Subject: Framework tender: carton palletizers for public supply depots

Dear design office,

We buy for the depots that supply public hospitals and school kitchens. Staff there lift cartons of up to 20 kg from a conveyor to pallets all day, and back injuries are our largest cause of absence. We want a collaborative palletizing robot arm that stands on its own control cabinet. We expect to order 150 stations a year. The price ceiling is EUR 48,000 a station delivered, and bids above it are excluded.

The station fills two pallets in turn, one on either side. Pallets measure up to 1,200 x 1,200 mm, and the finished stack is up to 1.75 m above the floor. Cartons are 400 x 300 to 600 x 400 mm and 150 to 300 mm high. We need eight a minute with nobody near. The pallets may stand no more than 1.0 m apart. The conveyor ends 550 mm above the floor, and at some depots it tilts sideways by up to 10 degrees.

People walk past without a fence. Each depot supplies its own area scanner, and the safety functions must reach PL d. If the compressed air fails, the arm must still be able to set its carton down. If the power fails, the arm must stay where it is, and staff must be able to free a trapped person.

We provide 230 V single phase on a 16 A circuit, of which the station may draw 3 kW, and air at 6 bar. The halls are dusty, are washed down nearby, and range from 0 to 40 °C, so we ask for IP54. The tool face must follow ISO 9409-1-50-4-M6, because some depots own grippers.

Stations change depots. A fork truck with forks of 120 x 45 mm must be able to carry one, and its mass must stay under 500 kg. Gears should last 12,000 running hours with 20 kg cartons.

Kind regards,
Purchasing, depot equipment

The designer's answer:

**How far the last carton is**

The pallets start 450 mm from the arm's axis, so they stand 900 mm apart. They reach out to 1,650 mm and forward to 692 mm. A 400 x 300 carton in the far front corner has its centre at 492 and 1,500 mm, which is 1,579 mm from the axis.

The lowest case is a carton 150 high on a pallet 144 high. The pad is then at 294 mm and the wrist axis, 335 mm higher, at 629 mm. That is 816 mm below the shoulder, which sits at 1,445 mm. With links of 950 and 760 mm the arm reaches √(1,710² − 816²) + 161 = 1,664 mm forward and stands 201 mm aside, a radius of 1,676 mm. Links 100 mm shorter in total would stop at 1,562 mm and miss the corner.

At the top of the stack, with 50 mm of lift, the radius is still about 1,740 mm. A lifting column under the arm is therefore not needed, and would only add cost.

**Six joints, no linkage**

A classic palletizer keeps its gripper level with rods beside the links. It saves motors, but the rods open and close like scissors where people stand. I use plain tubes and let the controller keep the pad level. Five joints would serve level cartons. The sixth, wrist roll, matches the pad to a tilted conveyor.

The elbow steps back 211 mm sideways, so the links pass each other. The shoulder's cap sweeps a radius of 407 mm and clears a stack by 43 mm.

**What each joint has to hold**

At full stretch the load is 1.87 m from the shoulder. Carton and gripper alone give 25.8 kg × 9.81 × 1.87 = 473 N m. With the arm's own weight I estimate 890 N m at the shoulder and 390 N m at the elbow. With a level pad, wrist pitch carries (25.8 + 4.5) × 9.81 × 0.161 = 48 N m.

| Joint | Gear rated / peak | Motor, continuous (torque × 160 × 0.6) |
|---|---|---|
| Base, shoulder | 523 / 1,147 N m | 787 N m |
| Elbow | 178 / 484 N m | 374 N m |
| Three wrist joints | 52 / 120 N m | 72 N m |

The elbow's gear would not hold the shoulder, so there are three sizes of one joint design. Shoulder and elbow exceed their continuous motor torque at full stretch, so that pose is passed through or held on the brakes. At the furthest carton the shoulder needs about 750 N m. The base joint's crossed roller bearing is rated for 1,127 N m of tilting. Weight alone gives about 900 at full stretch, so the controller must limit acceleration there to what the remaining 227 N m allow.

The brakes act before the gear: 8 × 160 = 1,280 N m at the shoulder and 4 × 160 = 640 N m at the elbow.

**One hollow joint, in three sizes**

A strain wave gear, a frameless motor, a brake and two code rings sit on one axis round a steel cable tube. Gear and stator share bores cut from the neck in one set-up. The drive board sits under the cap, so only two 48 V cores and one bus cable run from joint to joint. Board heat goes through a milled carrier into the casting.

Housings are sand cast in A356. A station takes two large, one medium and three small, at most 450 of a size a year. Die casting tools would not pay back at that number under this price ceiling. The process needs walls of 5 to 7 mm and cored hollows. The wide H7 seats must be gauged on every piece.

**Joining links without bolted flanges**

A bolted flange would put a ring of screw heads round every joint, where sleeves catch. Instead a spigot enters a socket, and cone-point set screws wedge it onto its stop. The large socket has twelve M10 screws, with an estimated 53 kN. A key pin lets the spigot in one way only, and an O-ring seals it.

The links are 6061 tube, 130 x 3 and 96 x 3 mm. At the shoulder gear's peak the upper one sees 1,147,000 / 37,100 = 31 MPa. The ends are turned, bonded and pinned.

**Holding cartons that do not fill the pad**

Side clamps need a gap between cartons, which a tight stack lacks. A flat foam pad of 438 x 248 mm grips from above. It has 112 cells of 22 mm diameter, each behind a 0.5 mm orifice, so an uncovered cell leaks only about 2 l/min of the ejector's 300.

A 400 x 300 carton fully covers 96 cells. At 0.4 bar of vacuum they hold 96 × 380 × 0.04 = 1,460 N against 196 N of weight. Porous board will lower this; how far must be measured on the depots' cartons.

The 25 mm hose runs outside under seven straps, because the elbow's and wrist's cable tubes have bores of only 17 and 13 mm. A 5 l receiver feeds the ejector if the air fails.

**Standing firm under 500 kg**

A ballasted block would steady the arm but use up the mass limit. A folded steel spine and cross beam with two sliding outriggers gives width instead. The line from a rear foot to an outrigger's foot passes 678 mm from the arm's axis. Station and carton resist tipping with about 440 × 9.81 × 0.678 = 2,930 N m, against the shoulder's peak of 1,147. On the beam's own feet the distance is 461 mm and the resistance about 1,990 N m. The outriggers therefore raise the margin from 1.7 to 2.6. Swinging and braking also push sideways at arm height; that moment must still be added.

The outriggers slide in for transport. Two fork pockets, 134 x 64 mm inside, cross the spine 600 mm apart.

The cabinet is 2 mm sheet, laser cut and folded. The arm does not stand on that sheet. It stands on a welded pedestal of 4 mm plate that forms the cabinet's middle bay.

**Power, stops and a trapped hand**

The mains feed a 3 kW, 48 V supply through a breaker, and two contactors in series cut the 48 V. On each board a second processor checks position, speed and current. A stop first brakes with the motors, then drops the contactors and closes the brakes; the vacuum stays on. Without mains, a key selects one joint and a held button lifts its brake from a battery buffer.

Gears, motors, brakes, encoders, bearings, controls and air units are bought.

**Building and servicing it**

Each joint is built and run in on the bench. The base is welded and fitted with its feet, then the welded cabinet is screwed on and fitted out through its doorway. The arm goes on from foot to wrist. Harnesses are plugged in from the cap side, and then caps, gripper and hose follow. The door is hung last. Joints come apart again, since of the drive's pieces only stator, rotor and cable tube are bonded. A hatch opens the air bay.

**Check against the brief**

- 20 kg: holding met, at 890 of the gears' peak 1,147 N m, 390 of 484 and 48 of 120. A fifth more for acceleration takes the elbow to 468, too close on estimated weights; these must be confirmed. Full stretch cannot be held continuously on the motors.
- Pallets, stack and carton sizes: reach met, 1,676 mm against 1,579 at the lowest corner.
- Pallet spacing up to 1.0 m: met, 900 mm.
- Eight a minute: to be tested. Two 95° turns of 1.2 s, three lifts of 0.7 s and one of 0.8 s take 5.3 s of the 7.5 s.
- Conveyor at 550 mm, tilted 10°: met, wrist roll turns ±180°, and carton tops at 700 to 850 mm lie within the pad's 294 to 1,750 mm.
- Gear life of 12,000 h: met by estimate at the shoulder and, narrowly, at the elbow, to be worked out and tested at base and wrist. The gears are rated for 10,000 h at 2,000 rpm and turn at a mean of about 500. With estimated mean torques of 540 and 246 N m, the shoulder lasts 10,000 × 4 × (523/540)³ = 36,000 h and the elbow only 10,000 × 4 × (178/246)³ = 15,000 h. Just 8% more torque would leave 12,000 h, so its mean must be recalculated from measured weights.
- Mass under 500 kg: met by estimate, 420 kg; to be weighed.
- Forks of 120 x 45: met, in pockets of 134 x 64 mm.
- 230 V, 16 A, 3 kW: to be tested. The drive supply alone can deliver 3 kW, so the controller must slow the arm before the station's total draw passes that; the limit isn't set yet.
- 6 bar air: to be tested. The ejector is rated at 6 bar, and filters and valves take some pressure before it. Their loss must be worked out, and an ejector for less pressure chosen.
- Setting down after air failure: to be tested. Each bar that the receiver loses yields only 5 l of free air, so its size must be checked against the ejector's consumption.
- Holding and release without power: brakes sized for it; release to be tested. Once the battery is flat, the supply valve shuts and a held carton can fall; a warning before that must be added.
- PL d and contact forces: to be tested, and PL d calculated to ISO 13849-1. There are no hard stops, so electronics alone limit travel; they must reach PL d too, or stops be added.
- Depot's area scanner: provided for, by a socket to the safety controller.
- IP54 and 0 to 40 °C: to be tested.
- Tool face: sizes met, with the 50 mm bolt circle, four M6 threads, 31.5 mm pilot and 6 mm dowel. The joint's seal runs on 85 mm, which is 22 mm too wide for a gripper that centres on the standard's 63 mm outside diameter. The end that stands out of the joint is therefore turned down to 63 mm, over a length of 21 mm; threads and dowel reach out to only 50 + 6 = 56 mm. The standard's fits, H7 inside and h8 outside, aren't in the model yet and must be specified.
- EUR 48,000: not costed; that must be done before the bid. Sand casting, folded steel, one joint design and no lifting column serve it.
- 150 a year: the processes suit it.

design.py (build123d, millimetres) builds the pieces and their assembly, and ends with product, the parts list, where each made piece names the folder of its shop programs. Part 1 of 5:

FILE: design.py
"""Six-axis collaborative carton palletizer, 20 kg, on its control cabinet."""
import math
from collections import defaultdict
from functools import cache

from build123d import *


class Sizes:
    """A list of named sizes."""

    def __init__(self, **sizes):
        self.__dict__.update(sizes)


# ---------------------------------------------------------------- fasteners and fits
PITCH = {3: 0.5, 4: 0.7, 5: 0.8, 6: 1, 8: 1.25, 10: 1.5, 12: 1.75, 16: 2}
CLEAR = {3: 3.4, 4: 4.5, 5: 5.5, 6: 6.6, 8: 9, 10: 11, 12: 13.5, 16: 17.5}
HEAD = {3: 5.5, 4: 7, 5: 8.5, 6: 10, 8: 13, 10: 16, 12: 18}  # ISO 4762
KEY = {3: 2.5, 4: 3, 5: 4, 6: 5, 8: 6, 10: 8, 12: 10}
COUNTERBORE = {3: 6, 4: 8, 5: 10, 6: 11, 12: 20}
SUNK_HEAD, SUNK_BELOW = 2.24, 0.4  # ISO 10642: head over shank, and how far it lies under a round face
SLIP, PILOT_PLAY, SOCKET_PLAY, BOND, TIGHT, BEARING_FIT = 0.04, 0.02, 0.06, 0.06, 0.02, 0.01  # on the diameter
LEAD_IN, CAST_R = 0.5, 2
PANEL_THREAD, PANEL_HOLE = 22, 22.5  # IEC 60947-5-1 panel devices
SEAM = 1  # between a neck and the next link
GASKET, GASKET_GAP = 1, 0.8
BOARD_T, SPACER, PILLAR_STUD, FILLER = 1.6, 6, 5, 0.8
BEARING_W, TUBE_BEARING_W, SEAL_W, SHIELD_WEB, BELL_END = 7, 4, 5, 2, 12
SHIELD_STEP, SHIELD_GAP = 1, 1  # its seat is so much narrower than the gear's pilot, and its rim so far behind the gear
SHIELD_BAND = 0.015  # its rim is turned to within this, either way, for a seat of H7
SHIM, END_PLAY = 0.5, 0.05  # the shim is picked to leave the rotor this much play
CARRIER = Sizes(plate=6, leg=10.5, inset=6, screws=18, screw=3, dowel=(3, 10), slot=4, corner=6)
PILOT, O_RING, O_RING_ROOM = 2, 1.5, (1.2, 2.2)
RING_CORNER, FLOOR_GAP = 2, 0.5  # the corner in which a flange's spigot squeezes its O-ring; a tube end's spigot over the socket's floor
POINT = Sizes(flat=0.25, sunk=0.35, draw=0.3)  # ISO 4027: a cone point's tip and its depth in the spigot, in diameters; its seat lies `draw` nearer the socket's mouth
SOCKET_KEY = Sizes(d=4, length=6, proud=2, ahead=2, play=0.1)  # a pin in the spigot, `ahead` of the screws, that runs in the socket's keyway
CLINCH = Sizes(hole=5.4, shank=0.9, body=7.9, high=2)  # self-clinching nut M4
GEAR_EFFICIENCY = 0.6
CAP_ANGLE, CAP_WALL, CAP_ROOF, RIB_DEPTH = 30, 4, 6, 3
ZERO_MARK = Sizes(d=3, deep=0.6, z=4)
BRAKE_ANGLES = (0, 120, 240)
BUS_CABLE, SENSOR_LEAD, BEND = 4.5, 1.5, 3.15  # a cable's bends have a radius of so many diameters
HARNESS = Sizes(level=10, dip=30, sag=30, liner=0.5, lay=40)  # its height over the board; the angle at which its slack rises to a cable tube; its sag in a link; the wall of its liner; the length of its lay
PLUG = Sizes(deep=10, shroud=5.5, wall=0.8, key=2, free=2)  # the boards' sockets; the cables are free for so long between plug and clamp
CLAMP = Sizes(ear=4, web=2.5, land=3, rib=2, bite=0.2, screw=(3, 20))


# ---------------------------------------------------------------- the three joint sizes
class JointSize(Sizes):
    """One size of joint. z runs from the neck's end to the cap, and the branch points along +x."""

    def __init__(self, **sizes):
        super().__init__(**sizes)
        self.seat = self.face + self.gear.proud
        self.back = self.seat + self.gear.depth
        self.shield = self.back + SEAL_W + SHIELD_WEB + BEARING_W
        self.stack = self.shield + self.motor.overhang + 2.5
        self.roof = self.stack + self.motor.stack + self.motor.overhang + 5
        self.deck = self.roof + BELL_END
        self.floor = self.seat + 3 * self.gear.screw + 3
        self.bell = self.motor.od / 2 + 7
        self.reader = self.deck + self.headroom
        self.shaft_end = self.reader - 6
        self.carrier = self.reader + BOARD_T  # the underside of its plate
        self.board = self.carrier + CARRIER.plate + SPACER
        self.nose = self.back - 1 - self.gear.teeth
        self.tip = self.nose - self.clip.t - self.tube_seal[1] - 1
        self.keys = (self.nose + self.gear.teeth / 2, self.deck + 9)  # under the wave generator and under the brake's hub
        self.lead = self.wire - 1  # the motor's leads have thinner insulation than the supply's cores
        self.bus = min(self.wire, BUS_CABLE)
        self.peak_amps = round(self.motor.amps * self.gear.peak / (self.motor.torque * self.gear.ratio * GEAR_EFFICIENCY))


LARGE = JointSize(
    name="Large", neck=106, hood=109, bulge=22, step=42, ledge=10, slant=0, rim=238, wall=7, boss_high=16,
    axis=125, reach=125, branch=104, blend=8,
    cap=Sizes(high=22, edge=6, screw=4, length=25, inset=8.5, boss=6, ribs=7, pitch=12, groove=6, first=5),
    socket=Sizes(d=180, deep=18, rim=10, screw=10, length=16, count=12, back=10, pilot=3),
    gear=Sizes(size=45, ratio=160, rated=523, peak=1147, tilt=1127, od=195, flange=16, circle=180, count=18, screw=6, length=30, body=160, depth=44, proud=32,
               output=134, out_circle=100, out_count=12, out_screw=8, out_length=25, teeth=19, roller=8, grams=(5000, 80, 2900, 330, 1050)),
    motor=Sizes(od=115, stack=50, overhang=6.5, rim=2.8, gap_d=87, bore=72, slots=24, torque=8.2, amps=60, grams=(1097, 370, 683)),
    brake=Sizes(od=100, high=24, circle=90, screw=4, length=30, torque=8, grams=(820, 90)),
    bearing=(50, 65), bearing_grams=(22, 28), shield_fit=0.09, shaft_bore=36, tube=(32, 27), tube_seal=(42, 4), face=9, web=14, seal=(200, 7),
    key=Sizes(w=4, length=10, sunk=2.5, hub=1.8), clip=Sizes(groove=45.5, t=1.75, wide=5), tube_bearing=(30, 37), headroom=40,
    notch=Sizes(x=39, y=24, wide=20), land=Sizes(at=(-4, 39), size=(50, 36)), wire=6.5, speed=120,
    plug=Sizes(amps=70, spread=7, pitch=8, reach=17, clamp=8, pin=4, grams=(3, 15)),
    pcb=Sizes(r=84, flat=62, tail=14, hole=28, pillars=(50, 180, 240), hub=26, lay=0, edge=44, drop=71, motor=(36, 23), thermistor=42))
MEDIUM = JointSize(
    name="Medium", neck=82, hood=85, bulge=16, step=100, ledge=16, slant=36, rim=212, wall=6, boss_high=16,
    axis=115, reach=100, branch=77, blend=8,
    cap=Sizes(high=38, edge=8, screw=4, length=40, inset=8.5, boss=6, ribs=7, pitch=9.5, groove=5, first=1),
    socket=Sizes(d=135, deep=16, rim=9, screw=8, length=12, count=8, back=8, pilot=2.5),
    gear=Sizes(size=32, ratio=160, rated=178, peak=484, tilt=580, od=147, flange=11, circle=132, count=12, screw=5, length=20, body=115, depth=32.5, proud=25,
               output=97, out_circle=72, out_count=12, out_screw=5, out_length=20, teeth=14, roller=6, grams=(1980, 34, 1150, 150, 360)),
    motor=Sizes(od=100, stack=25, overhang=6, rim=2.5, gap_d=75, bore=62, slots=24, torque=3.9, amps=29, grams=(424, 290, 270)),
    brake=Sizes(od=80, high=24, circle=71, screw=3, length=30, torque=4, grams=(520, 55)),
    bearing=(40, 52), bearing_grams=(14, 19), shield_fit=0.07, shaft_bore=28, tube=(22, 17), tube_seal=(30, 4), face=8, web=12, seal=(150, 7),
    key=LARGE.key, clip=Sizes(groove=36, t=1.75, wide=4.2), tube_bearing=(20, 27), headroom=40,
    notch=Sizes(x=32, y=17, wide=16), land=Sizes(at=(-6, 33), size=(38, 30)), wire=5, speed=120,
    plug=Sizes(amps=40, spread=5.25, pitch=6, reach=13, clamp=8, pin=2.8, grams=(2.5, 8)),
    pcb=Sizes(r=66, flat=52, tail=10, hole=22, pillars=(50, 180, 300), hub=21, lay=180, edge=44, drop=63, motor=(37, 15), thermistor=32))
SMALL = JointSize(
    name="Small", neck=54, hood=57, bulge=18, step=26, ledge=6, slant=8, rim=154, wall=5, boss_high=13,
    axis=90, reach=70, branch=52, blend=6,
    cap=Sizes(high=22, edge=5, screw=3, length=25, inset=7, boss=5, ribs=5, pitch=6.5, groove=3, first=8),
    socket=Sizes(d=85, deep=12, rim=7, screw=6, length=10, count=6, back=6, pilot=2),
    gear=Sizes(size=20, ratio=160, rated=52, peak=120, tilt=187, od=95, flange=8, circle=84, count=12, screw=3, length=16, body=74, depth=25.5, proud=19,
               output=62, out_circle=46, out_count=8, out_screw=4, out_length=14, teeth=9, roller=4, grams=(620, 10, 340, 55, 85)),
    motor=Sizes(od=70, stack=10, overhang=5, rim=2, gap_d=51, bore=40, slots=18, torque=0.75, amps=10, grams=(89, 103, 72)),
    brake=Sizes(od=62, high=19, circle=54, screw=3, length=25, torque=1, grams=(250, 22)),
    bearing=(25, 37), bearing_grams=(9, 13), shield_fit=0.06, shaft_bore=18, tube=(16, 13), tube_seal=(20, 2.5), face=7, web=8, seal=(98, 6),
    key=Sizes(w=2, length=8, sunk=1.2, hub=1), clip=Sizes(groove=22, t=1.2, wide=2.9), tube_bearing=(15, 21), headroom=30,
    notch=Sizes(x=27, y=10, wide=10), land=Sizes(at=(-4, 25), size=(28, 22)), wire=3.5, speed=180,
    plug=Sizes(amps=20, spread=4, pitch=4, reach=9, clamp=6, pin=1.8, grams=(2, 3)),
    pcb=Sizes(r=48, flat=36, tail=12, hole=16, pillars=(50, 180), hub=15, lay=180, edge=31.5, drop=46.5, motor=(29.5, 9.5), thermistor=19.5))
# Each board's outlets at its edge: the size of the joint that each feeds, and its y. Toward a smaller joint the 48 V is fused
OUTLETS = {LARGE: {LARGE: -7, MEDIUM: -31}, MEDIUM: {SMALL: -9}, SMALL: {SMALL: -9}}
KNUCKLE = Sizes(neck=MEDIUM.neck, hood=MEDIUM.hood, bulge=MEDIUM.bulge, step=32, ledge=8, slant=0, rim=196, wall=MEDIUM.wall, boss_high=MEDIUM.boss_high,
                axis=95, reach=104, branch=MEDIUM.branch, blend=8, cap=MEDIUM.cap, socket=MEDIUM.socket, floor=MEDIUM.socket.deep + 8)

# ---------------------------------------------------------------- links and pose
UPPER_ARM, FOREARM = 950, 760  # from axis to axis
SWING, LIFT, HANG = -11, 23, 3.5  # arm's plane from +x; upper arm above level; forearm off plumb
UPPER_TUBE, FOREARM_TUBE = Sizes(d=130, wall=3), Sizes(d=96, wall=3)
SHOULDER_END = Sizes(socket=LARGE.socket, tube=UPPER_TUBE, flange=196, thick=7, cone=20, lap=45)
KNUCKLE_END = Sizes(socket=MEDIUM.socket, tube=UPPER_TUBE, flange=150, thick=6, cone=10, lap=45)
ELBOW_END = Sizes(socket=MEDIUM.socket, tube=FOREARM_TUBE, flange=144, thick=4, cone=14, lap=40)
WRIST_END = Sizes(socket=SMALL.socket, tube=FOREARM_TUBE, flange=100, thick=5, cone=4, lap=40)
UPPER_TUBE.length = UPPER_ARM - LARGE.reach - KNUCKLE.reach - sum(e.thick + e.cone for e in (SHOULDER_END, KNUCKLE_END))
FOREARM_TUBE.length = FOREARM - MEDIUM.reach - SMALL.reach - sum(e.thick + e.cone for e in (ELBOW_END, WRIST_END))
LINK_DOWEL = Sizes(d=6, length=8, back=20, sunk=0.3)  # a pair at each end of a tube sets its two axes parallel
HOSE_D, STRAP_W, STRAP_T = 25, 28, 1.5
UPPER_STRAPS, FOREARM_STRAPS = (290, 460, 700), (180, 336, 474, 650)  # from the shoulder's and the elbow's axis
FOOT = Sizes(side=240, corner=24, block=46, cone=24, high=109, draft=2, bolts=196, seat=22, wall=10, boss=30, blend=3,
             dowel=(8, 30), dowels=((110, 88), (-110, -88)), dowel_deep=10, slot=9)

# ---------------------------------------------------------------- tool
TOOL_FLANGE = Sizes(d=63, proud=22, circle=50, screw=6, pilot=31.5, pilot_deep=6, dowel=6, dowel_deep=10, thread=11, turn=22.5)  # ISO 9409-1-50-4-M6
STEM = Sizes(collar=68, collar_high=22, seat=11, d=38, length=152, bore=12, circle=25, screw=5, thread=15, dowel_deep=8)
STEM_PLATE = Sizes(d=118, thick=9, recess=2, bolts=70)
PAD = Sizes(length=440, width=250, high=40, corner=4, plate=3, foam=20,
            wall=8, skin=3, rib=4, ribs_x=(35, 128), pocket_r=12, notch=(20, 10), threads=(10, 13),  # inside
            port=(-82, 12), pitch=30, columns=14, rows=8, orifice=0.5, cell=22)  # underside

# ---------------------------------------------------------------- base
BASE_TOP, BASE_CLEAR = 170, 22
PALLET_Y = 450  # a pallet's inner edge, so that its stack stands clear of the shoulder cap's sweep
BEAM = Sizes(rear=692, front=1012, half=736, t=4, way=50, arch=(100, 40, 10))  # cable way and arches
SENSOR = Sizes(y=PALLET_Y + 50, z=70, d=18, length=50, weld_nut=8, lock_nut=4)  # looks at the corner block of an EN 13698-1 pallet
WELD_NUT, LOCK_NUT, CLAMP_BOLT = 13, 8, 35  # heights and length, M16
SLEEVE = Sizes(side=110, wall=3, corner=6, length=376)  # 4 of play, and 1.5 at the limits of EN 10219; its seam lies on the clamp bolts' side
OUTRIGGER = Sizes(side=100, wall=4, corner=8, hole=8, holes=(805, 907), inner=335, outer=1250, plate=10, stop=8)
CLAMP_Z, CLAMP_YS = 122, tuple(714 - 102 * k for k in range(4))
DECK = Sizes(rear=-1090, half=240, t=8, windows=((-1000, -200), (-100, 300)), window_w=200)
SPINE = Sizes(half=190, wall=3, feet=150, plate=10, drain=20)
LUG = Sizes(side=80, t=12, z=64, thread=16)
FOOT_PAD = Sizes(d=76, sole=3, anchor=12, reach=80, tab=36)  # the outer feet have a tab for an M10 floor anchor, clear of the lug
FORK = Sizes(wide=140, high=70, wall=3, corner=6, length=400, play=1.5, z=73, xs=(-290, 310))  # pockets through the spine, either side of the centre of mass
RAIL = Sizes(side=50, wall=2, corner=4, y=PALLET_Y, z=135, rear=-560, ramp=35)  # guides the pallet by its top board, with a ramp that leads it in

# ---------------------------------------------------------------- cabinet; its heights count from the plinth's top
PLINTH = Sizes(t=6, margin=28, bolt=8, bolt_y=207, bolt_xs=(-1020, -600, -130, -10, 110, 340), way=(-240, 0), way_d=40)
CABINET_TOP, HALF_WIDTH, SHEET, RETURN = 1200, 192, 2, 28
HEIGHT = CABINET_TOP - BASE_TOP - PLINTH.t
REAR, BROW, PEDESTAL_REAR, PEDESTAL_FRONT, FRONT, DROP = -1050, -705, -150, 135, 365, 290
PEDESTAL = Sizes(t=4, head=12, way=70, hand_hole=120, way_z=780)  # inside
ARM_PLUG = Sizes(y=110, thread=40, hole=40.5, flange=50, back=30, deep=24, nut=(46, 6), length=95, gland=22)  # in the pedestal's rear wall, beside the hand hole
MOUNT_PLATE = Sizes(side=256, t=10)
VENT = Sizes(x=-450, z=884, wide=192, high=164, proud=12, grille=(170, 142), hole=(150, 124), screws=(174, 146), low_z=170)
LAMP_X, PALLET_BUTTON_X, LAMP_Y = -610, -490, 130
SCREEN = Sizes(up=55, wide=330, high=230, hole=(300, 200), screws=(316, 216))
KEYS_DOWN, KEY_YS, STOP_Y = 140, range(-150, 51, 50), 130
SWITCH_AT, GLAND_AT, PENDANT_AT = (-100, 640), (130, 60), (100, 640)  # y and z on the rear wall
SOCKET = Sizes(thread=16, hole=16.2, deep=15, proud=8, plug=(20, 90), lean=32, cable=6)  # IEC 61076-2-101, M12
LINE_KEYS = ((-160, 70), (-120, 70), (90, 162))  # y and z of the sockets for scanner or guard, outside stop and conveyor
DOOR = Sizes(front=-225, rear=-990, margin=70, lap=18, gap=3.5, seal=(7, 5), hinge_zs=(190, 510, 830), lock=(-958, 520), lever=120)
DOOR_FRAME = Sizes(side=25, wall=1.5, corner=3, bend=75, inset=65, ends=20)
HATCH = Sizes(x=250, z=520, hole=(140, 840), lap=24, rows=6)  # in the far cheek
RECEIVER = Sizes(x=250, z=480, d=125, length=450, port=10, out=68, screws=600)  # in the air bay
EARTH_POST = Sizes(high=12, wall_x=-190, door_x=-280, z=350)
HINGE = Sizes(high=60, barrel=14, out=8.5, leaf=3, screw_x=36, screw_z=18)
BACKPLATE = Sizes(x=-610, z=400, wide=680, high=580, t=3, post=25, posts=(640, 540))
AIR_UNIT = Sizes(y=62, z=454, screws=150, inlet=(30, 32), way=12, tube=8)
AIR_PORT = Sizes(d=13.2, pitch=1.337, deep=11, nipple=9, out=95)  # ISO 228 G1/4; the air unit's ports end so far from its middle
AIR_VALVE = Sizes(side=40, long=44, coil=62, knob=30, hasp=27)  # shut-off valve and supply valve
BOX = Sizes(x=233, y=-35, long=195, wide=196, high=62, lift=20, t=1.5, posts=(165, 160), way=(-60, -50), way_d=24)
EXHAUST = Sizes(y=45, z=28, slot=(30, 5), pitch=10, count=6)  # in the box's rear wall
EJECTOR, VALVE = Sizes(at=(-5, 58), size=(140, 42, 40), port=43, inlet=46), Sizes(at=(8, -48), size=(70, 32, 40))  # in the box
EAR = 8  # from a panel unit's body to its screws
# Units on the backplate: as sold, width, height, depth, grams, and places (x, z)
UNITS = {
    "Drive supply": ("power supply 230 V to 48 V 3000 W, enclosed, with fan, fuse and shrouded terminals", 280, 178, 64, 4000, [(-770, 560)]),
    "Controller": ("robot controller 24 V 40 W with field bus master and 16 inputs and outputs", 220, 160, 60, 1900, [(-440, 560)]),
    "Breaker": ("circuit breaker 230 V 16 A, two poles, with fuse function and shrouded terminals", 36, 85, 70, 240, [(-900, 360)]),
    "Mains filter": ("mains filter 230 V 20 A, shrouded terminals", 60, 110, 45, 450, [(-810, 360)]),
    "Logic supply": ("power supply 230 V to 24 V 350 W, enclosed, with fuse and shrouded terminals", 115, 150, 30, 760, [(-680, 360)]),
    "Contactor": ("contactor 48 V DC 80 A, coil 24 V, mirror contacts, shrouded terminals", 55, 90, 95, 620, [(-550, 360), (-465, 360)]),
    "Drive fuse": ("fuse holder 22 x 58, finger-safe, with fuse 63 A for 80 V DC", 36, 115, 75, 210, [(-590, 560)]),
    "Safety controller": ("safety controller 24 V, PL d, two channels, with safety bus, 20 safe inputs and delayed outputs", 110, 100, 110, 620, [(-365, 360)]),
    "Shunt": ("braking chopper 54 V with resistor 300 W and thermal cut-out", 220, 70, 45, 1100, [(-800, 185)]),
    "Branch breaker": ("electronic circuit breaker 24 V, 8 channels, each set from 1 to 4 A, with fuse function", 45, 90, 115, 170, [(-650, 185)]),
    "Buffer": ("uninterruptible supply 24 V 10 A with sealed lead battery 1.2 Ah, charger, fuse, and inputs for remote off and start", 100, 100, 115, 1700, [(-355, 190)]),
    "Terminal strip": ("terminal strip 12 x 16 mm2, 76 A, with earth terminal of four ways and two plug-in bridges", 150, 50, 48, 380, [(-495, 185)]),
}
STRIP = Sizes(ways=12, pitch=12, earth=(1, 2, 3, 4), arm=(9, 10), shunt=(8, 11))  # the ways for 48 V and 0 V; each of the shunt's is bridged to the arm's beside it


# ================================================================ helpers
UP, DOWN = (Align.CENTER, Align.CENTER, Align.MIN), (Align.CENTER, Align.CENTER, Align.MAX)


def polar(r, angle):
    return r * math.cos(math.radians(angle)), r * math.sin(math.radians(angle))


def line_angle(start, end):
    return math.degrees(math.atan2(end[1] - start[1], end[0] - start[0]))


def circle_of(d, count, first=0):
    return [polar(d / 2, first + 360 * k / count) for k in range(count)]


def corners(wide, high, x=0, y=0):
    return [(x + u * wide / 2, y + v * high / 2) for u, v in ((1, 1), (-1, 1), (-1, -1), (1, -1))]


def broken(points):
    """A closed outline; a third number at a point is the chamfer there."""
    out = []
    for k, p in enumerate(points):
        for q in (points[k - 1], points[(k + 1) % len(points)])[:2 if len(p) > 2 else 1]:
            share = p[2] / math.dist(p[:2], q[:2]) if len(p) > 2 else 0
            out.append((p[0] + (q[0] - p[0]) * share, p[1] + (q[1] - p[1]) * share))
    return out


def half_section(points):
    """The (r, z) outline of a round piece, as a sketch to revolve."""
    with BuildSketch(Plane.XZ) as sketch:
        Polygon(*broken(points), align=None)
    return sketch.sketch


def ring_section(bore, outer, low, high):
    return half_section([(bore / 2, low), (outer / 2, low), (outer / 2, high), (bore / 2, high)])


def pilot_depth(d, deep):
    return deep + 2.5 * PITCH[d]


@cache
def tapped(d, deep):
    """A blind tapped hole, down from z = 0, with the rest of its pilot hole."""
    core, end = (d - PITCH[d]) / 2, pilot_depth(d, deep)
    with BuildPart() as hole:
        revolve(half_section([(0, 0), (d / 2, 0), (d / 2, -deep), (core, -deep), (core, -end), (0, -end - 0.36 * core)]), Axis.Z)
    return hole.part


@cache
def countersunk(d, deep, below=SUNK_BELOW):
    """The hole for a countersunk screw, down from z = 0."""
    top, clear = SUNK_HEAD * d / 2 + below, CLEAR[d] / 2
    with BuildPart() as hole:
        revolve(half_section([(0, 1), (top + 1, 1), (clear, clear - top), (clear, -deep), (0, -deep)]), Axis.Z)
    return hole.part


def round_socket(s, r, z):
    """Where a socket's screws stand: on radius r at height z, each looking outward."""
    return [Rot(0, 0, 360 * (k + 0.5) / s.count) * Pos(r, 0, z) * Rot(0, 90, 0) for k in range(s.count)]


def keyway_depth(s):
    return s.back - SOCKET_KEY.ahead + SOCKET_KEY.d / 2 + 1


def socket_holes(s, r):
    """The threads through a socket's wall, whose outside has the radius r, and the keyway in its mouth."""
    k = SOCKET_KEY
    with BuildPart() as holes:
        with Locations(*round_socket(s, r + 1, s.back)):
            Cylinder(s.screw / 2, r - s.d / 2 + 2, align=DOWN)
        with BuildSketch():
            SlotCenterPoint((s.d / 2, 0), (s.d / 2 + k.proud, 0), k.d + k.play)
        extrude(amount=keyway_depth(s))
    return holes.part


def cone_seat(s):
    """Diameter of a cone point's seat at the spigot's face, and depth of its pilot hole."""
    return (POINT.flat + 2 * POINT.sunk) * s.screw + 2 * POINT.draw, POINT.sunk * s.screw + 1


def cone_seats(s, z):
    """Where the seats lie on a spigot whose screws stand at height z."""
    return round_socket(s, s.d / 2, z + POINT.draw)


def spigot_key(s, z):
    return Pos(s.d / 2, 0, z + SOCKET_KEY.ahead) * Rot(0, 90, 0)


def spigot_holes(s, z):
    """The seats of the cone points and the key pin's hole, all blind."""
    (wide, deep), core, k = cone_seat(s), s.pilot / 2, SOCKET_KEY
    with BuildPart() as seat:
        revolve(half_section([(0, 0), (wide / 2, 0), (core, core - wide / 2), (core, -deep), (0, -deep - 0.6 * core)]), Axis.Z)
    with BuildPart() as holes:
        with Locations(*cone_seats(s, z)):
            add(seat.part)
        with Locations(spigot_key(s, z)):
            Cylinder(k.d / 2, k.length - k.proud, align=DOWN)
    return holes.part


def socket_section(s):
    return half_section([(0, -1), (s.d / 2 + LEAD_IN + 1, -1), (s.d / 2, LEAD_IN), (s.d / 2, s.deep), (0, s.deep)])


def branch_mouth(j):
    """The face of a branch: z points into it, x along the housing."""
    return Location(Plane((j.reach, 0, j.axis), x_dir=(0, 0, 1), z_dir=(-1, 0, 0)))


def inner_line(fold):
    """The inside of folded sheet, which lies to the left of its outside line."""
    points = [Vector(*p) for p in fold.line]
    lefts = [Vector(a.Y - b.Y, b.X - a.X).normalized() for a, b in zip(points, points[1:])]
    pairs = zip(points, lefts[:1] + lefts, lefts + lefts[-1:])
    return [tuple(p + (m + n) * fold.t / (1 + m.dot(n)))[:2] for p, m, n in pairs]


def folded(fold):
    """The section of folded sheet; every inside radius is one thickness."""
    inner = inner_line(fold)
    with BuildSketch(fold.plane) as sketch:
        with BuildLine():
            FilletPolyline(*fold.line, radius=2 * fold.t)
            Line(fold.line[-1], inner[-1])
            FilletPolyline(*inner[::-1], radius=fold.t)
            Line(inner[0], fold.line[0])
        make_face()
    return sketch.sketch


def box_section(wide, high, wall, corner):
    with BuildSketch() as sketch:
        RectangleRounded(wide, high, corner)
        RectangleRounded(wide - 2 * wall, high - 2 * wall, corner - wall, mode=Mode.SUBTRACT)
    return sketch.sketch


# ================================================================ housings and caps
def egg(j, inset=0):
    with BuildSketch() as sketch:
        with Locations((-j.bulge / 2, 0)):
            SlotCenterToCenter(j.bulge, 2 * (j.hood - inset))
    return sketch.sketch


def cap_screws(j):
    x, y = polar(j.hood - j.cap.inset, CAP_ANGLE)
    return corners(2 * x + j.bulge, 2 * y, -j.bulge / 2)


def opening(j, wall):
    """The egg's inside, less the bosses of the cap screws."""
    with BuildSketch() as sketch:
        add(egg(j, wall))
        with Locations(*cap_screws(j)):
            Circle(j.cap.boss, mode=Mode.SUBTRACT)
        fillet([v for v in sketch.vertices() if any(math.dist((v.X, v.Y), p) < j.cap.boss + 0.01 for p in cap_screws(j))
                and abs(math.hypot(abs(v.X + j.bulge / 2) - j.bulge / 2, v.Y) - j.hood + wall) < 0.01], 7)
    return sketch.sketch


def step_plane(j):
    return Plane((0, 0, j.step), z_dir=(-math.tan(math.radians(j.slant)), 0, 1))


@cache
def skin(j):
    """The outside of a housing: round neck, sloping ledge, egg-shaped hood and blended branch."""
    below, cut = 40, step_plane(j)
    with BuildPart() as waist:
        with Locations((0, 0, -below)):
            Cylinder(j.neck - 3, j.rim + below, align=UP)
        split(bisect_by=cut.offset(-j.ledge))
    with BuildPart() as body:
        extrude(Plane.XY.offset(-below) * egg(j), j.rim + below)
        split(bisect_by=cut)
        loft([waist.faces().filter_by(cut)[0], body.faces().filter_by(cut)[0]], ruled=True)
        Cylinder(j.neck, j.rim, align=UP)
        with BuildSketch(Plane.YZ):
            with Locations((0, j.axis)):
                Circle(j.branch)
        extrude(amount=j.reach)
        on_branch = lambda p: abs(math.hypot(p.Y, p.Z - j.axis) - j.branch) < 0.001 and p.X < j.reach - 1
        fillet([e for e in body.edges() if e.geom_type != GeomType.LINE and all(on_branch(e @ t) for t in (0.1, 0.5, 0.9))], j.blend)
    return body.part


def bell(j, top):
    """The bell, which is cast into the housing and carries gear, stator and brake."""
    skirt = j.gear.body / 2 + 7
    with BuildPart() as body:
        with BuildSketch(Plane.XZ) as section:
            Polygon((0, 0), (skirt + CAST_R + 0.5, 0), (skirt + CAST_R + 0.5, j.floor), (skirt, j.floor), (skirt, j.shield + 4),
                    (j.bell, j.shield + 11), (j.bell, top), (0, top), align=None)
            fillet([v for v in section.vertices() if 0 < v.X <= skirt and 0 < v.Y < top], CAST_R)
        revolve(axis=Axis.Z)
    return body.part


@cache
def room(j):
    """The cored hollow of a housing."""
    s = j.socket
    with BuildPart() as sump:
        with Locations((0, 0, j.floor)):
            Cylinder(j.neck - j.wall, j.rim - j.boss_high - j.floor, align=UP)
        fillet(sump.edges().sort_by(Axis.Z)[0], CAST_R)
    with BuildPart() as hollow:
        extrude(egg(j, j.wall), j.rim - j.boss_high)
        extrude(Plane.XY.offset(j.rim - j.boss_high) * opening(j, j.wall), j.boss_high)
        split(bisect_by=step_plane(j).offset(j.wall - 2))
        add(sump.part)
        for radius, length in ((j.branch - j.wall - 1, j.reach - s.deep - 7), (s.d / 2 - 5, j.reach)):
            with BuildSketch(Plane.YZ):
                with Locations((0, j.axis)):
                    Circle(radius)
            extrude(amount=length)
        split(bisect_by=Plane.XY.offset(j.floor))
    return hollow.part


def bores(j):
    """Diameter and end of each machined bore in the bell, from the neck inward. All are cut in one set-up, and the seats are gauged to H7."""
    m, outer = j.motor, j.bearing[1]
    return [(j.seal[0], j.seal[1] + 1), (j.gear.od + 1, j.seat), (j.gear.body + 2 * O_RING_ROOM[0], j.seat + O_RING_ROOM[1]), (j.gear.body, j.back + SHIELD_GAP),
            (j.gear.body - SHIELD_STEP, j.shield), (m.od + BOND, j.stack + m.stack), (m.od - 2 * (m.rim - 1), j.roof), (outer, j.roof + BEARING_W + END_PLAY + SHIM), (outer - 5, j.deck)]


CHAMFERED_BORES = {0: LEAD_IN, 5: LEAD_IN, 7: LEAD_IN}  # seal, stator and bearing have a lead-in; the shield has its own


def bore_outline(j):
    points, start = [(0, 0), (j.neck - 1, 0)], 0
    for k, (d, end) in enumerate(bores(j)):
        points += [(d / 2, start, CHAMFERED_BORES[k]) if k in CHAMFERED_BORES else (d / 2, start), (d / 2, end)]
        start = end
    return [(0, -1), (j.neck - 1, -1)] + points[1:] + [(0, j.deck)]


@cache
def shell(j):
    """Skin less hollow, with the branch's socket and the threads for the cap."""
    s = j.socket
    with BuildPart() as body:
        add(skin(j))
        add(room(j), mode=Mode.SUBTRACT)
        revolve(branch_mouth(j) * socket_section(s), Axis((0, 0, j.axis), (1, 0, 0)), mode=Mode.SUBTRACT)
        with Locations(branch_mouth(j)):
            add(socket_holes(s, j.branch), mode=Mode.SUBTRACT)
        with Locations(*[(x, y, j.rim) for x, y in cap_screws(j)]):
            add(tapped(j.cap.screw, 2.5 * j.cap.screw), mode=Mode.SUBTRACT)
    return body.part


@cache
def make_housing(j):
    g, b = j.gear, j.brake
    with BuildPart() as housing:
        add(shell(j))
        add(bell(j, j.deck))
        revolve(half_section(bore_outline(j)), Axis.Z, mode=Mode.SUBTRACT)
        with Locations(*[Pos(x, y, j.seat) * Rot(180, 0, 0) for x, y in gear_screws(j)]):
            add(tapped(g.screw, gear_thread(j)), mode=Mode.SUBTRACT)
        with Locations(*[(*polar(b.circle / 2, a), j.deck) for a in BRAKE_ANGLES]):
            Cylinder(b.screw / 2, BELL_END, align=DOWN, mode=Mode.SUBTRACT)
        with Locations(*[(x, y, j.deck) for x, y in carrier_screws(j)]):
            add(tapped(CARRIER.screw, CARRIER_THREAD), mode=Mode.SUBTRACT)
        with Locations(*[(x, y, j.deck) for x, y in carrier_dowels(j)]):
            Hole(CARRIER.dowel[0] / 2, CARRIER.dowel[1] / 2 + 1)
        with BuildSketch(Plane.YZ.offset(j.notch.x)):  # the motor's leads come straight up through this notch, with their ends on
            with Locations((j.notch.y, j.roof + BELL_END / 2)):
                SlotCenterToCenter(BELL_END, j.notch.wide, rotation=90)
        extrude(amount=j.bell - j.notch.x, mode=Mode.SUBTRACT)
        with Locations(zero_mark(j)):
            Cylinder(ZERO_MARK.d / 2, 2 * ZERO_MARK.deep, mode=Mode.SUBTRACT)
    return housing.part


def zero_mark(j):
    """The joint is mastered with this dimple in line with a screw of its socket."""
    return Pos(0, j.neck, ZERO_MARK.z) * Rot(-90, 0, 0)


def carrier_screws(j):
    return corners(CARRIER.screws, 2 * (j.bell - CARRIER.inset))


def carrier_dowels(j):
    return [(0, side * (j.bell - CARRIER.inset)) for side in (-1, 1)]


CARRIER_THREAD = 2.5 * CARRIER.screw


def gear_screws(j):
    return circle_of(j.gear.circle, j.gear.count, 180 / j.gear.count)


def gear_thread(j):
    return j.gear.length - j.gear.flange + 1.5 * PITCH[j.gear.screw]


@cache
def make_knuckle():
    j, s = KNUCKLE, KNUCKLE.socket
    with BuildPart() as knuckle:
        add(shell(j))
        revolve(socket_section(s), Axis.Z, mode=Mode.SUBTRACT)
        Cylinder(s.d / 2 - 5, j.floor + 1, align=UP, mode=Mode.SUBTRACT)
        add(socket_holes(s, j.neck), mode=Mode.SUBTRACT)
    return knuckle.part


def cap_seat(j):
    """Height at which the cap screws bear."""
    return j.cap.length - 2 * j.cap.screw - GASKET_GAP


def grooves(j):
    return [j.cap.first + k * j.cap.pitch for k in range(j.cap.ribs)]


@cache
def make_cap(j):
    c = j.cap
    with BuildPart() as cap:
        extrude(egg(j), c.high)
        fillet(cap.edges().group_by(Axis.Z)[-1], c.edge)
        extrude(opening(j, CAP_WALL), c.high - CAP_ROOF, mode=Mode.SUBTRACT)
        with Locations(*[(x, 0, c.high) for x in grooves(j)]):
            Box(c.groove, 2 * j.hood + 2, RIB_DEPTH, align=DOWN, mode=Mode.SUBTRACT)
        with Locations(*[(x, y, c.high) for x, y in cap_screws(j)]):
            CounterBoreHole(CLEAR[c.screw] / 2, COUNTERBORE[c.screw] / 2, c.high - cap_seat(j))
    return cap.part


@cache
def make_cap_gasket(j):
    with BuildPart() as gasket:
        with BuildSketch():
            add(egg(j, 0.5))
            add(opening(j, j.wall), mode=Mode.SUBTRACT)
            with Locations(*cap_screws(j)):
                Circle(CLEAR[j.cap.screw] / 2, mode=Mode.SUBTRACT)
        extrude(amount=GASKET)
    return gasket.part


# ================================================================ made pieces inside a joint, all
def tube_seat(j):
    return j.tube[0] - 1


def flange_outline(j):
    s, r, top = j.socket, (j.socket.d - SOCKET_PLAY) / 2, j.face + PILOT
    low, under, pilot, bore = -s.deep - SEAM, j.face - j.web, (j.gear.output + SLIP) / 2, (tube_seat(j) + BOND) / 2
    return [(r - s.rim, low, LEAD_IN), (r, low, RING_CORNER), (r, top, 1), (pilot, top, LEAD_IN), (pilot, j.face), (bore, j.face, 0.2), (bore, under, 0.2), (r - s.rim, under)]


@cache
def make_output_flange(j):
    s, g = j.socket, j.gear
    with BuildPart() as flange:
        revolve(half_section(flange_outline(j)), Axis.Z)
        with Locations(*circle_of(g.out_circle, g.out_count)):
            Hole(CLEAR[g.out_screw] / 2)
        add(spigot_holes(s, -SEAM - s.back), mode=Mode.SUBTRACT)
    return flange.part


def nose(j):
    return j.bearing[0] - 2


def ring_seat(j):
    return j.bearing[0] - 4


def shaft_outline(j):
    m, bore, seat = j.motor, j.shaft_bore / 2, (j.bearing[0] + BEARING_FIT) / 2
    shoulder, cam, hub = j.bearing[0] / 2 + 2, (nose(j) + TIGHT) / 2, (nose(j) - SLIP) / 2
    collar, rotor, ring = m.bore / 2 + 2, (m.bore - BOND) / 2, (ring_seat(j) + TIGHT) / 2
    seal, seal_end = j.tube_seal[0] / 2, j.tip + j.tube_seal[1]
    return [(bore, seal_end), (seal, seal_end), (seal, j.tip, 0.3), (cam, j.tip, LEAD_IN), (cam, j.back - 1), (seat, j.back - 1, 0.3), (seat, j.shield), (shoulder, j.shield), (shoulder, j.shield + 2),
            (collar, j.shield + 2, 0.3), (collar, j.stack - 2, 0.3), (rotor, j.stack - 2), (rotor, j.stack + m.stack + 3, LEAD_IN), (shoulder, j.stack + m.stack + 3),
            (shoulder, j.roof), (seat, j.roof), (seat, j.deck + 2, 0.3), (hub, j.deck + 2), (hub, j.shaft_end - 4, 0.3), (ring, j.shaft_end - 4),
            (ring, j.shaft_end, 0.3), (bore, j.shaft_end, 0.3)]


def clip_groove(j):
    """Where the circlip's groove starts and ends."""
    return j.nose - j.clip.t - 0.1, j.nose


def keyway(j, z):
    """The floor of a keyway: z looks out of it, and x along the shaft."""
    return Plane((nose(j) / 2 - j.key.sunk, 0, z), x_dir=(0, 0, 1), z_dir=(1, 0, 0))


@cache
def make_rotor_shaft(j):
    with BuildPart() as shaft:
        revolve(half_section(shaft_outline(j)), Axis.Z)
        revolve(ring_section(j.clip.groove, nose(j) + 1, *clip_groove(j)), Axis.Z, mode=Mode.SUBTRACT)
        with BuildSketch(*[keyway(j, z) for z in j.keys]):
            SlotOverall(j.key.length, j.key.w)
        extrude(amount=j.key.sunk + TIGHT, mode=Mode.SUBTRACT)
    return shaft.part


def shield_outline(j):
    """It is shrunk into the warm bell, against a shoulder and clear of the gear, and holds the wave generator's thrust. Rim and bearing seat are turned in one chucking."""
    r, seat, web = (j.gear.body - SHIELD_STEP + j.shield_fit) / 2, j.bearing[1] / 2, j.back + SEAL_W
    boss, low = seat + 4, j.back + SHIELD_GAP
    return [(seat, j.back, LEAD_IN), (boss, j.back, 0.3), (boss, low), (r, low, 0.3), (r, j.shield, LEAD_IN), (seat, j.shield, LEAD_IN),
            (seat, web + SHIELD_WEB), (seat - 2, web + SHIELD_WEB), (seat - 2, web), (seat, web)]


PULLER = (5, 7)  # thread and depth


def puller_holes(j):
    return [Pos(x, y, j.back + SHIELD_GAP) * Rot(180, 0, 0) for x, y in circle_of(j.gear.body - 16, 3)]


@cache
def make_bearing_shield(j):
    with BuildPart() as shield:
        revolve(half_section(shield_outline(j)), Axis.Z)
        with Locations(*puller_holes(j)):
            add(tapped(*PULLER), mode=Mode.SUBTRACT)
    return shield.part


def cable_tube_outline(j):
    """The journal carries the output's code ring and runs in the carrier; the cone behind it leads the seal's lip on."""
    r, bore, seat, journal = j.tube[0] / 2, j.tube[1] / 2, tube_seat(j) / 2, (j.tube_bearing[0] - BEARING_FIT) / 2
    low, shoulder, high = j.face - j.web, j.shaft_end + 1, j.carrier + TUBE_BEARING_W + 1
    return [(bore, low, LEAD_IN), (seat, low, 0.3), (seat, j.face), (r, j.face), (r, shoulder - 2), (journal + 0.25, shoulder), (journal, shoulder),
            (journal, high, 0.3), (bore, high, 0.3)]


@cache
def make_cable_tube(j):
    with BuildPart() as tube:
        revolve(half_section(cable_tube_outline(j)), Axis.Z)
    return tube.part


def ports(j):
    """The clamps on the board, for the harness through the hub and for those at its edge: the harness's size, and a frame whose x looks away from the plug."""
    p, top = j.pcb, j.board + BOARD_T
    return {"hub": (j, Pos(0, -p.hub, top) * Rot(0, 0, 90)), **{size: (size, Pos(p.edge, y, top)) for size, y in OUTLETS[j].items()}}


def plug_at(size, clamp):
    return clamp * Pos(-size.plug.clamp / 2 - PLUG.free - size.plug.reach, 0)


def motor_plug_at(j):
    return Pos(*j.pcb.motor, j.board + BOARD_T)


def harness(j):
    """Place across the row and diameter of the 48 V core, the 0 V core and the bus cable."""
    return [(-j.plug.spread, j.wire), (j.plug.spread, j.wire), (0, j.bus)]


def clamp_span(j):
    return j.plug.spread + j.wire / 2 + CLAMP.land


def clamp_screws(size, clamp=Location()):
    return [tuple(round(v, 2) for v in (clamp * Pos(0, side * clamp_span(size))).position)[:2] for side in (-1, 1)]


def pillars(j):
    """Near the carrier's rim and under each clamp, so that a harness pulls on the carrier."""
    return [polar(j.bell - 5, a) for a in j.pcb.pillars] + sorted({p for port in ports(j).values() for p in clamp_screws(*port)})


def reader_screws(j):
    return [(0, side * (j.tube[0] / 2 + 17.5)) for side in (-1, 1)]


def carrier_seat(j):
    """Height at which the carrier's screws bear, and their length."""
    length = j.headroom + 5
    return j.deck + length - 2 * CARRIER.screw, length


def land(j):
    """The field under the board's transistors and shunts."""
    with BuildSketch() as sketch:
        with Locations(j.land.at):
            RectangleRounded(*j.land.size, CARRIER.corner)
    return sketch.sketch


@cache
def make_carrier(j):
    """A bridge over brake and code rings. It holds the cable tube's bearing and the reader, and leads the drive board's heat into the bell."""
    c, top, seat, (hole, slot) = CARRIER, j.board - FILLER, j.tube_bearing[1] / 2, carrier_dowels(j)
    with BuildPart() as carrier:
        with Locations((0, 0, j.deck)):
            Cylinder(j.bell, j.board - SPACER - j.deck, align=UP)
            Box(2 * j.bell, 2 * (j.bell - c.leg), j.carrier - j.deck, align=UP, mode=Mode.SUBTRACT)
        extrude(Plane.XY.offset(j.board - SPACER) * land(j), SPACER - FILLER)
        revolve(half_section([(0, j.carrier), (seat + 0.3, j.carrier), (seat, j.carrier + 0.3), (seat, j.carrier + TUBE_BEARING_W), (seat - 1, j.carrier + TUBE_BEARING_W),
                              (seat - 1, top), (0, top)]), Axis.Z, mode=Mode.SUBTRACT)
        with Locations(*[(x, y, top) for x, y in carrier_screws(j)]):
            CounterBoreHole(CLEAR[c.screw] / 2, COUNTERBORE[c.screw] / 2, top - carrier_seat(j)[0])
        with BuildSketch(Plane.XY.offset(j.deck)):  # one dowel places it; the other only clocks it, in a slot along their line
            with Locations(hole):
                Circle(c.dowel[0] / 2)
            with Locations(slot):
                SlotOverall(c.slot, c.dowel[0] + PILOT_PLAY, rotation=90)
        extrude(amount=c.dowel[1] / 2 + 2, mode=Mode.SUBTRACT)
        with Locations(*[(x, y, j.carrier) for x, y in pillars(j) + reader_screws(j)]):  # M3
            Cylinder(1.5, top - j.carrier, align=UP, mode=Mode.SUBTRACT)
    return carrier.part


def plugs(j):
    """The mouths of the small keyed sockets on the drive board, and the way each faces."""
    p = j.pcb
    tail = 3 - p.tail - p.r
    return {"thermistor": (p.flat - 2, p.thermistor, 0), "brake": (tail, 8, 180), "encoder": (tail, -7, 180)}


def clamp_half(j, low, high):
    """The cables run along x at z = 0; a rib in each groove bites into the jacket."""
    wide = j.plug.clamp
    with BuildPart() as half:
        with BuildSketch(Plane.XY.offset(low)):
            RectangleRounded(wide, 2 * (clamp_span(j) + CLAMP.land), 2)
            with Locations(*clamp_screws(j)):
                Circle(CLEAR[CLAMP.screw[0]] / 2, mode=Mode.SUBTRACT)
        extrude(amount=high - low)
        for y, d in harness(j):
            r, rib = d / 2, CLAMP.rib / 2
            groove = half_section([(0, -wide), (r, -wide), (r, -rib), (r - CLAMP.bite, 0), (r, rib), (r, wide), (0, wide)])
            revolve(Pos(0, y) * Rot(0, 90, 0) * groove, Axis((0, y, 0), (1, 0, 0)), mode=Mode.SUBTRACT)
        Box(wide, 2 * j.plug.spread, 0.6 * j.bus, mode=Mode.SUBTRACT)  # no thin fins between the grooves
    return half.part


@cache
def make_cable_saddle(j):
    return clamp_half(j, -HARNESS.level, 0)


@cache
def make_cable_keeper(j):
    with BuildPart() as keeper:
        add(clamp_half(j, 0, max(j.wire / 2 + CLAMP.web, CLAMP.ear + 1)))
        with Locations(*[(x, y, CLAMP.ear) for x, y in clamp_screws(j)]):
            Box(j.plug.clamp, 2 * CLAMP.land, j.wire, align=UP, mode=Mode.SUBTRACT)
    return keeper.part

@cache
def make_drive_board(j):
    p = j.pcb
    with BuildPart() as board:
        with BuildSketch():
            with Locations((-p.tail / 2, 0)):
                SlotCenterToCenter(p.tail, 2 * p.r)
            split(bisect_by=Plane.YZ.offset(p.flat), keep=Keep.BOTTOM)
            Circle(p.hole / 2, mode=Mode.SUBTRACT)
            with Locations(*pillars(j)):
                Circle(1.6, mode=Mode.SUBTRACT)
            rows = [(size, plug_at(size, clamp), (-size.plug.spread, size.plug.spread)) for size, clamp in ports(j).values()]
            for size, at, ys in rows + [(j, motor_plug_at(j), (-j.plug.pitch, 0, j.plug.pitch))]:  # the sockets' power contacts
                with Locations(*[tuple(point(at, y=y))[:2] for y in ys]):
                    Circle(size.plug.pin / 2, mode=Mode.SUBTRACT)
        extrude(amount=BOARD_T)
    return board.part


# ================================================================ bought pieces inside a joint, all
def gear_sizes(j):
    """Radius of the teeth and of the rollers' circle, height of that circle, and half the race's diagonal."""
    g = j.gear
    return g.size * 1.27, g.output / 2 + 0.2, j.face + g.proud / 2, g.roller * 0.74


@cache
def make_gear_case(j):
    """Outer ring of the crossed roller bearing, flange and circular spline."""
    g, (teeth, race, level, vee) = j.gear, gear_sizes(j)
    top, low, spigot = j.face + PILOT + 1, j.seat - g.flange, (g.body - PILOT_PLAY) / 2
    with BuildPart() as case:
        revolve(half_section([(race + 0.2, top), (g.body / 2, top, LEAD_IN), (g.body / 2, low), (g.od / 2, low, LEAD_IN), (g.od / 2, j.seat, LEAD_IN), (spigot, j.seat),
                              (spigot, j.back, 0.8), (teeth + 0.15, j.back), (teeth + 0.15, j.back - g.teeth - 1), (race + 0.2, j.back - g.teeth - 1),
                              (race + 0.2, level + vee - 0.2), (race + vee, level), (race + 0.2, level - vee + 0.2)]), Axis.Z)
        with Locations(*gear_screws(j)):
            Hole(CLEAR[g.screw] / 2)
    return case.part


@cache
def make_gear_rollers(j):
    g, (_, race, level, _) = j.gear, gear_sizes(j)
    with BuildPart() as rollers:
        revolve(ring_section(2 * race - 0.3, 2 * race + 0.3, level - 1, level + 1), Axis.Z)
        with Locations(*[Rot(0, 0, 15 * k) * Pos(race, 0, level) * Rot(0, 45 if k % 2 else -45, 0) for k in range(24)]):
            Cylinder(g.roller / 2, g.roller)
    return rollers.part


@cache
def make_gear_output(j):
    """Inner ring of the crossed roller bearing."""
    g, (_, race, level, vee) = j.gear, gear_sizes(j)
    r, bore = g.output / 2, j.tube[0] / 2 + 0.5
    with BuildPart() as output:
        revolve(half_section([(bore, j.face, LEAD_IN), (r, j.face, LEAD_IN), (r, level - vee + 0.2), (race - vee, level), (r, level + vee - 0.2),
                              (r, j.seat - 2), (bore, j.seat - 2)]), Axis.Z)
        with Locations(*[(x, y, j.face) for x, y in circle_of(g.out_circle, g.out_count)]):
            Cylinder(g.out_screw / 2, output_thread(j), align=UP, mode=Mode.SUBTRACT)
    return output.part


def output_thread(j):
    return j.gear.out_length - j.web + 3


@cache
def make_flexspline(j):
    r, bore, low = gear_sizes(j)[0], j.tube[0] / 2 + 0.5, j.seat - 2
    with BuildPart() as cup:  # its fine teeth are drawn as a smooth face
        revolve(half_section([(bore, low), (0.65 * r, low), (0.65 * r, low + 2), (r, low + 2, 2), (r, j.back - 1), (r - 1, j.back - 1),
                              (r - 1, low + 3, 1.5), (0.65 * r, low + 3), (0.65 * r, low + 6), (bore, low + 6)]), Axis.Z)
    return cup.part


def hub_keyway(j):
    with BuildSketch() as sketch:
        Rectangle(nose(j) / 2 + j.key.hub, j.key.w, align=(Align.MIN, Align.CENTER))
    return sketch.sketch


@cache
def make_key(j):
    with BuildPart() as key:
        with BuildSketch():
            SlotOverall(j.key.length, j.key.w)
        extrude(amount=j.key.w)
    return key.part


@cache
def make_circlip(j):
    c = j.clip
    inner = c.groove / 2
    with BuildPart() as clip:
        with BuildSketch():
            with Locations((0, 0.2 * c.wide)):  # it thins toward its lugs
                Circle(inner + 0.8 * c.wide)
            with Locations((0, -inner)):
                Rectangle(3.6 * c.wide, 2.6 * c.wide)
            Circle(inner, mode=Mode.SUBTRACT)
            with Locations((0, -inner)):
                Rectangle(c.wide, 3 * c.wide, mode=Mode.SUBTRACT)
            with Locations(*[(side * 1.15 * c.wide, -inner - 0.6 * c.wide) for side in (-1, 1)]):  # for the pliers
                Circle(c.wide / 4, mode=Mode.SUBTRACT)
        extrude(amount=-c.t)
    return clip.part


@cache
def make_wave_generator(j):
    r, high = gear_sizes(j)[0] - 1.15, j.back - 1
    low, track = high - j.gear.teeth, 0.86 * r
    with BuildPart() as cam:
        revolve(half_section([(nose(j) / 2, low), (r, low, LEAD_IN), (r, high), (nose(j) / 2, high, LEAD_IN)]), Axis.Z)
        for z in (low, high - 2):  # between the races of the flexible bearing
            revolve(ring_section(1.88 * track, 2.12 * track, z, z + 2), Axis.Z, mode=Mode.SUBTRACT)
        extrude(hub_keyway(j), high, mode=Mode.SUBTRACT)
    return cam.part


@cache
def make_stator(j):
    m = j.motor
    with BuildPart() as stator:
        revolve(ring_section(m.gap_d, m.od, 0, m.stack), Axis.Z)
        with PolarLocations(m.gap_d / 2, m.slots):
            Box(2.4, 1.2, m.stack, align=UP, mode=Mode.SUBTRACT)
    return stator.part


@cache
def make_windings(j):
    m = j.motor
    inner, outer = m.gap_d / 2 + 1.3, m.od / 2 - m.rim
    with BuildPart() as windings:
        for root, tip in ((0, -m.overhang), (m.stack, m.stack + m.overhang)):
            revolve(half_section([(inner, root), (outer, root), (outer, tip, 1.5), (inner, tip, 1.5)]), Axis.Z)
    return windings.part


@cache
def make_rotor(j):
    m = j.motor
    with BuildPart() as rotor:
        revolve(half_section([(m.bore / 2, -2, LEAD_IN), (m.gap_d / 2 - 0.6, -2), (m.gap_d / 2 - 0.6, m.stack + 2), (m.bore / 2, m.stack + 2)]), Axis.Z)
        with Locations((0, 0, -2)), PolarLocations(m.gap_d / 2 - 0.6, m.slots + 2):  # between the magnets
            Box(5, 0.6, m.stack + 4, align=UP, mode=Mode.SUBTRACT)
    return rotor.part


@cache
def make_bearing_ring(bore, od, wide, outer):
    pitch, ball = (bore + od) / 4, (od - bore) / 8
    inside, outside = (pitch + ball / 2, od / 2) if outer else (bore / 2, pitch - ball / 2)
    edge = 0.04 * wide
    with BuildPart() as ring:  # the row of balls is drawn with the outer ring
        revolve(half_section([(inside, 0, edge), (outside, 0, edge), (outside, wide, edge), (inside, wide, edge)]), Axis.Z)
        with Locations((0, 0, wide / 2)):
            Torus(pitch, ball if outer else ball + 0.02, mode=Mode.ADD if outer else Mode.SUBTRACT)
    return ring.part


@cache
def make_shim(j):
    """It stops the rear bearing against the wave generator's thrust, as the shield's web stops the front one."""
    with BuildPart() as shim:
        revolve(ring_section(j.bearing[1] - 4, j.bearing[1] - 0.2, 0, SHIM), Axis.Z)
    return shim.part


@cache
def make_lip_seal(shaft, od, wide):
    """Its open side, +z, faces the grease; lip and rim are drawn as fitted"""
    r, lip = od / 2, shaft / 2
    k = min(r - lip, wide, 5) / 5
    with BuildPart() as seal:
        revolve(half_section([(lip + k, 0), (r, 0, 0.4 * k), (r, wide, 0.4 * k), (r - 1.2 * k, wide), (r - 1.2 * k, 1.2 * k), (lip + 2 * k, 1.2 * k), (lip + 1.6 * k, wide - 0.5 * k),
                              (lip + 0.6 * k, wide - 0.5 * k), (lip, wide - 1.5 * k)]), Axis.Z)
    return seal.part


@cache
def make_o_ring(bore):
    with BuildPart() as ring:
        Torus((bore + O_RING) / 2, O_RING / 2)
    return ring.part


@cache
def make_brake_body(j):
    """Friction plate, armature and coil, round the slot in which the disc runs."""
    b = j.brake
    r, bore, disc = b.od / 2, nose(j) / 2 + 4.5, b.circle / 2 - 3.5
    with BuildPart() as body:
        revolve(half_section([(bore, 0), (r, 0, LEAD_IN), (r, 8), (r - 0.6, 8), (r - 0.6, 8.6), (r, 8.6), (r, b.high, LEAD_IN), (bore, b.high),
                              (bore, 6.2), (disc, 6.2), (disc, 2.8), (bore, 2.8)]), Axis.Z)
        with Locations(*[polar(b.circle / 2, a) for a in BRAKE_ANGLES]):
            Hole(CLEAR[b.screw] / 2)
    return body.part


@cache
def make_brake_disc(j):
    """Its hub floats on the key, so that the springs clamp both linings."""
    bore, r = nose(j) / 2, j.brake.circle / 2 - 4.5
    with BuildPart() as disc:
        revolve(half_section([(bore, 3, LEAD_IN), (r, 3), (r, 6), (bore + 4, 6), (bore + 4, 15), (bore, 15)]), Axis.Z)
        extrude(hub_keyway(j), 15, mode=Mode.SUBTRACT)
    return disc.part


@cache
def make_motor_ring(j):
    """Code ring of the rotor, a light press fit with a groove for the puller; z = 0 is the shaft's end."""
    bore, inner = ring_seat(j) / 2, j.tube[0] / 2 + 7
    with BuildPart() as ring:
        revolve(ring_section(2 * bore, 2 * inner + 12, -4, 5), Axis.Z)
        revolve(ring_section(j.tube[0], 2 * inner, 0.2, 5), Axis.Z, mode=Mode.SUBTRACT)
        revolve(ring_section(2 * inner + 9, 2 * inner + 12, -2, 0), Axis.Z, mode=Mode.SUBTRACT)
        chamfer(ring.edges().group_by(Axis.Z)[0], 0.3)
    return ring.part


@cache
def make_output_ring(j):
    """Code ring of the output, nested in the rotor's; a light press fit, with two threads for the puller."""
    bore, r = (j.tube_bearing[0] - BEARING_FIT - TIGHT) / 2, j.tube[0] / 2 + 6
    with BuildPart() as ring:
        revolve(half_section([(bore, 1, 0.1), (r, 1), (r, 5), (bore, 5)]), Axis.Z)
        with PolarLocations(bore + 2, 2):
            Hole(1)
    return ring.part


def reader_r(j):
    return j.tube[0] / 2 + 23


@cache
def make_reader(j):
    """Each code ring is read from both sides: by one chip for the drive, and by one for its monitor."""
    with BuildPart() as reader:
        revolve(ring_section(j.tube_bearing[1] - 2, 2 * reader_r(j), 0, BOARD_T), Axis.Z)
        with Locations(*reader_screws(j)):
            Hole(1.6)
        with Locations(*[(0, side * (j.tube[0] / 2 + out), 0) for side in (-1, 1) for out in (4, 10)]):
            Box(5, 4, 0.6, align=DOWN)
        with Locations((6 - reader_r(j), plugs(j)["encoder"][1], 0)):  # socket
            Box(5, 12, 4, align=DOWN)
    return reader.part


def plug_width(j, motor):
    return 3 * j.plug.pitch if motor else 2 * j.plug.spread + j.wire + 2


def plug_nose(j, motor):
    """One corner is cut off, so that it goes in one way only."""
    with BuildSketch() as sketch:
        Rectangle(PLUG.deep - 2 * PLUG.wall, plug_width(j, motor) - 2 * PLUG.wall)
        chamfer(sketch.vertices().group_by(Axis.X)[0].sort_by(Axis.Y)[motor], PLUG.key)
    return sketch.sketch


@cache
def make_board_socket(j, motor):
    with BuildPart() as socket:  # contacts and latch are left out
        Box(PLUG.deep, plug_width(j, motor), PLUG.shroud, align=UP)
        extrude(Plane.XY.offset(PLUG.wall) * plug_nose(j, motor), PLUG.shroud, mode=Mode.SUBTRACT)
    return socket.part


@cache
def make_board_plug(j, motor):
    """It is pushed on from the cap's side; its crimps lie along +x."""
    with BuildPart() as plug:
        with Locations((-PLUG.deep / 2, 0, PLUG.shroud)):
            Box(PLUG.deep / 2 + j.plug.reach, plug_width(j, motor), HARNESS.level + j.wire / 2 + 1 - PLUG.shroud, align=(Align.MIN, Align.CENTER, Align.MIN))
        extrude(Plane.XY.offset(PLUG.wall) * plug_nose(j, motor), PLUG.shroud)
        chamfer(plug.edges().group_by(Axis.Z)[0] + plug.edges().group_by(Axis.Z)[-1], LEAD_IN)
    return plug.part


@cache
def make_liner(j):
    """It keeps the harness off the cable tube's bore and edges; its ends are flared once it is in."""
    r, t, (_, low, _), *_, (_, high, _) = j.tube[1] / 2, HARNESS.liner, *cable_tube_outline(j)
    with BuildPart() as liner:
        revolve(half_section([(r - t, low - t, t), (r + t, low - t), (r + t, low), (r, low), (r, high), (r + t, high), (r + t, high + t), (r - t, high + t, t)]), Axis.Z)
    return liner.part


@cache
def make_gap_filler(j):
    with BuildPart() as filler:
        extrude(land(j), -FILLER)
    return filler.part


# ================================================================ links
def tube_end_outline(e):
    """z = 0 is the branch's face; the spigot lies below, the tube above.

    The spigot's nose passes inside the greased O-ring, and the shoulder behind it presses the ring on the socket's floor.
    """
    s, t = e.socket, e.tube
    r, seat, top = (s.d - SOCKET_PLAY) / 2, t.d / 2 - t.wall - 0.15, e.thick + e.cone
    wide, narrow = r - s.rim, min(seat - 4, r - s.rim)
    flare = [(narrow, top - 2), (wide, -2)] if wide > narrow else []
    end, shoulder, inside_ring = FLOOR_GAP - s.deep, O_RING_ROOM[0] - s.deep, s.d / 2 - O_RING_ROOM[1]
    return [(wide, end, LEAD_IN), (inside_ring, end, 0.3), (inside_ring, shoulder), (r, shoulder, 0.3), (r, 0), (e.flange / 2, 0, LEAD_IN), (e.flange / 2, e.thick),
            (t.d / 2, top), (seat, top), (seat, top + e.lap, 1), (narrow, top + e.lap, LEAD_IN), *flare]


def link_dowels(t, z):
    """Two opposite places on a link's tube, each looking outward."""
    return [Rot(0, 0, angle) * Pos(t.d / 2, 0, z) * Rot(0, 90, 0) for angle in (0, 180)]


def tube_end_dowels(e):
    return link_dowels(e.tube, e.thick + e.cone + LINK_DOWEL.back)


def tube_dowels(t):
    return link_dowels(t, LINK_DOWEL.back) + link_dowels(t, t.length - LINK_DOWEL.back)
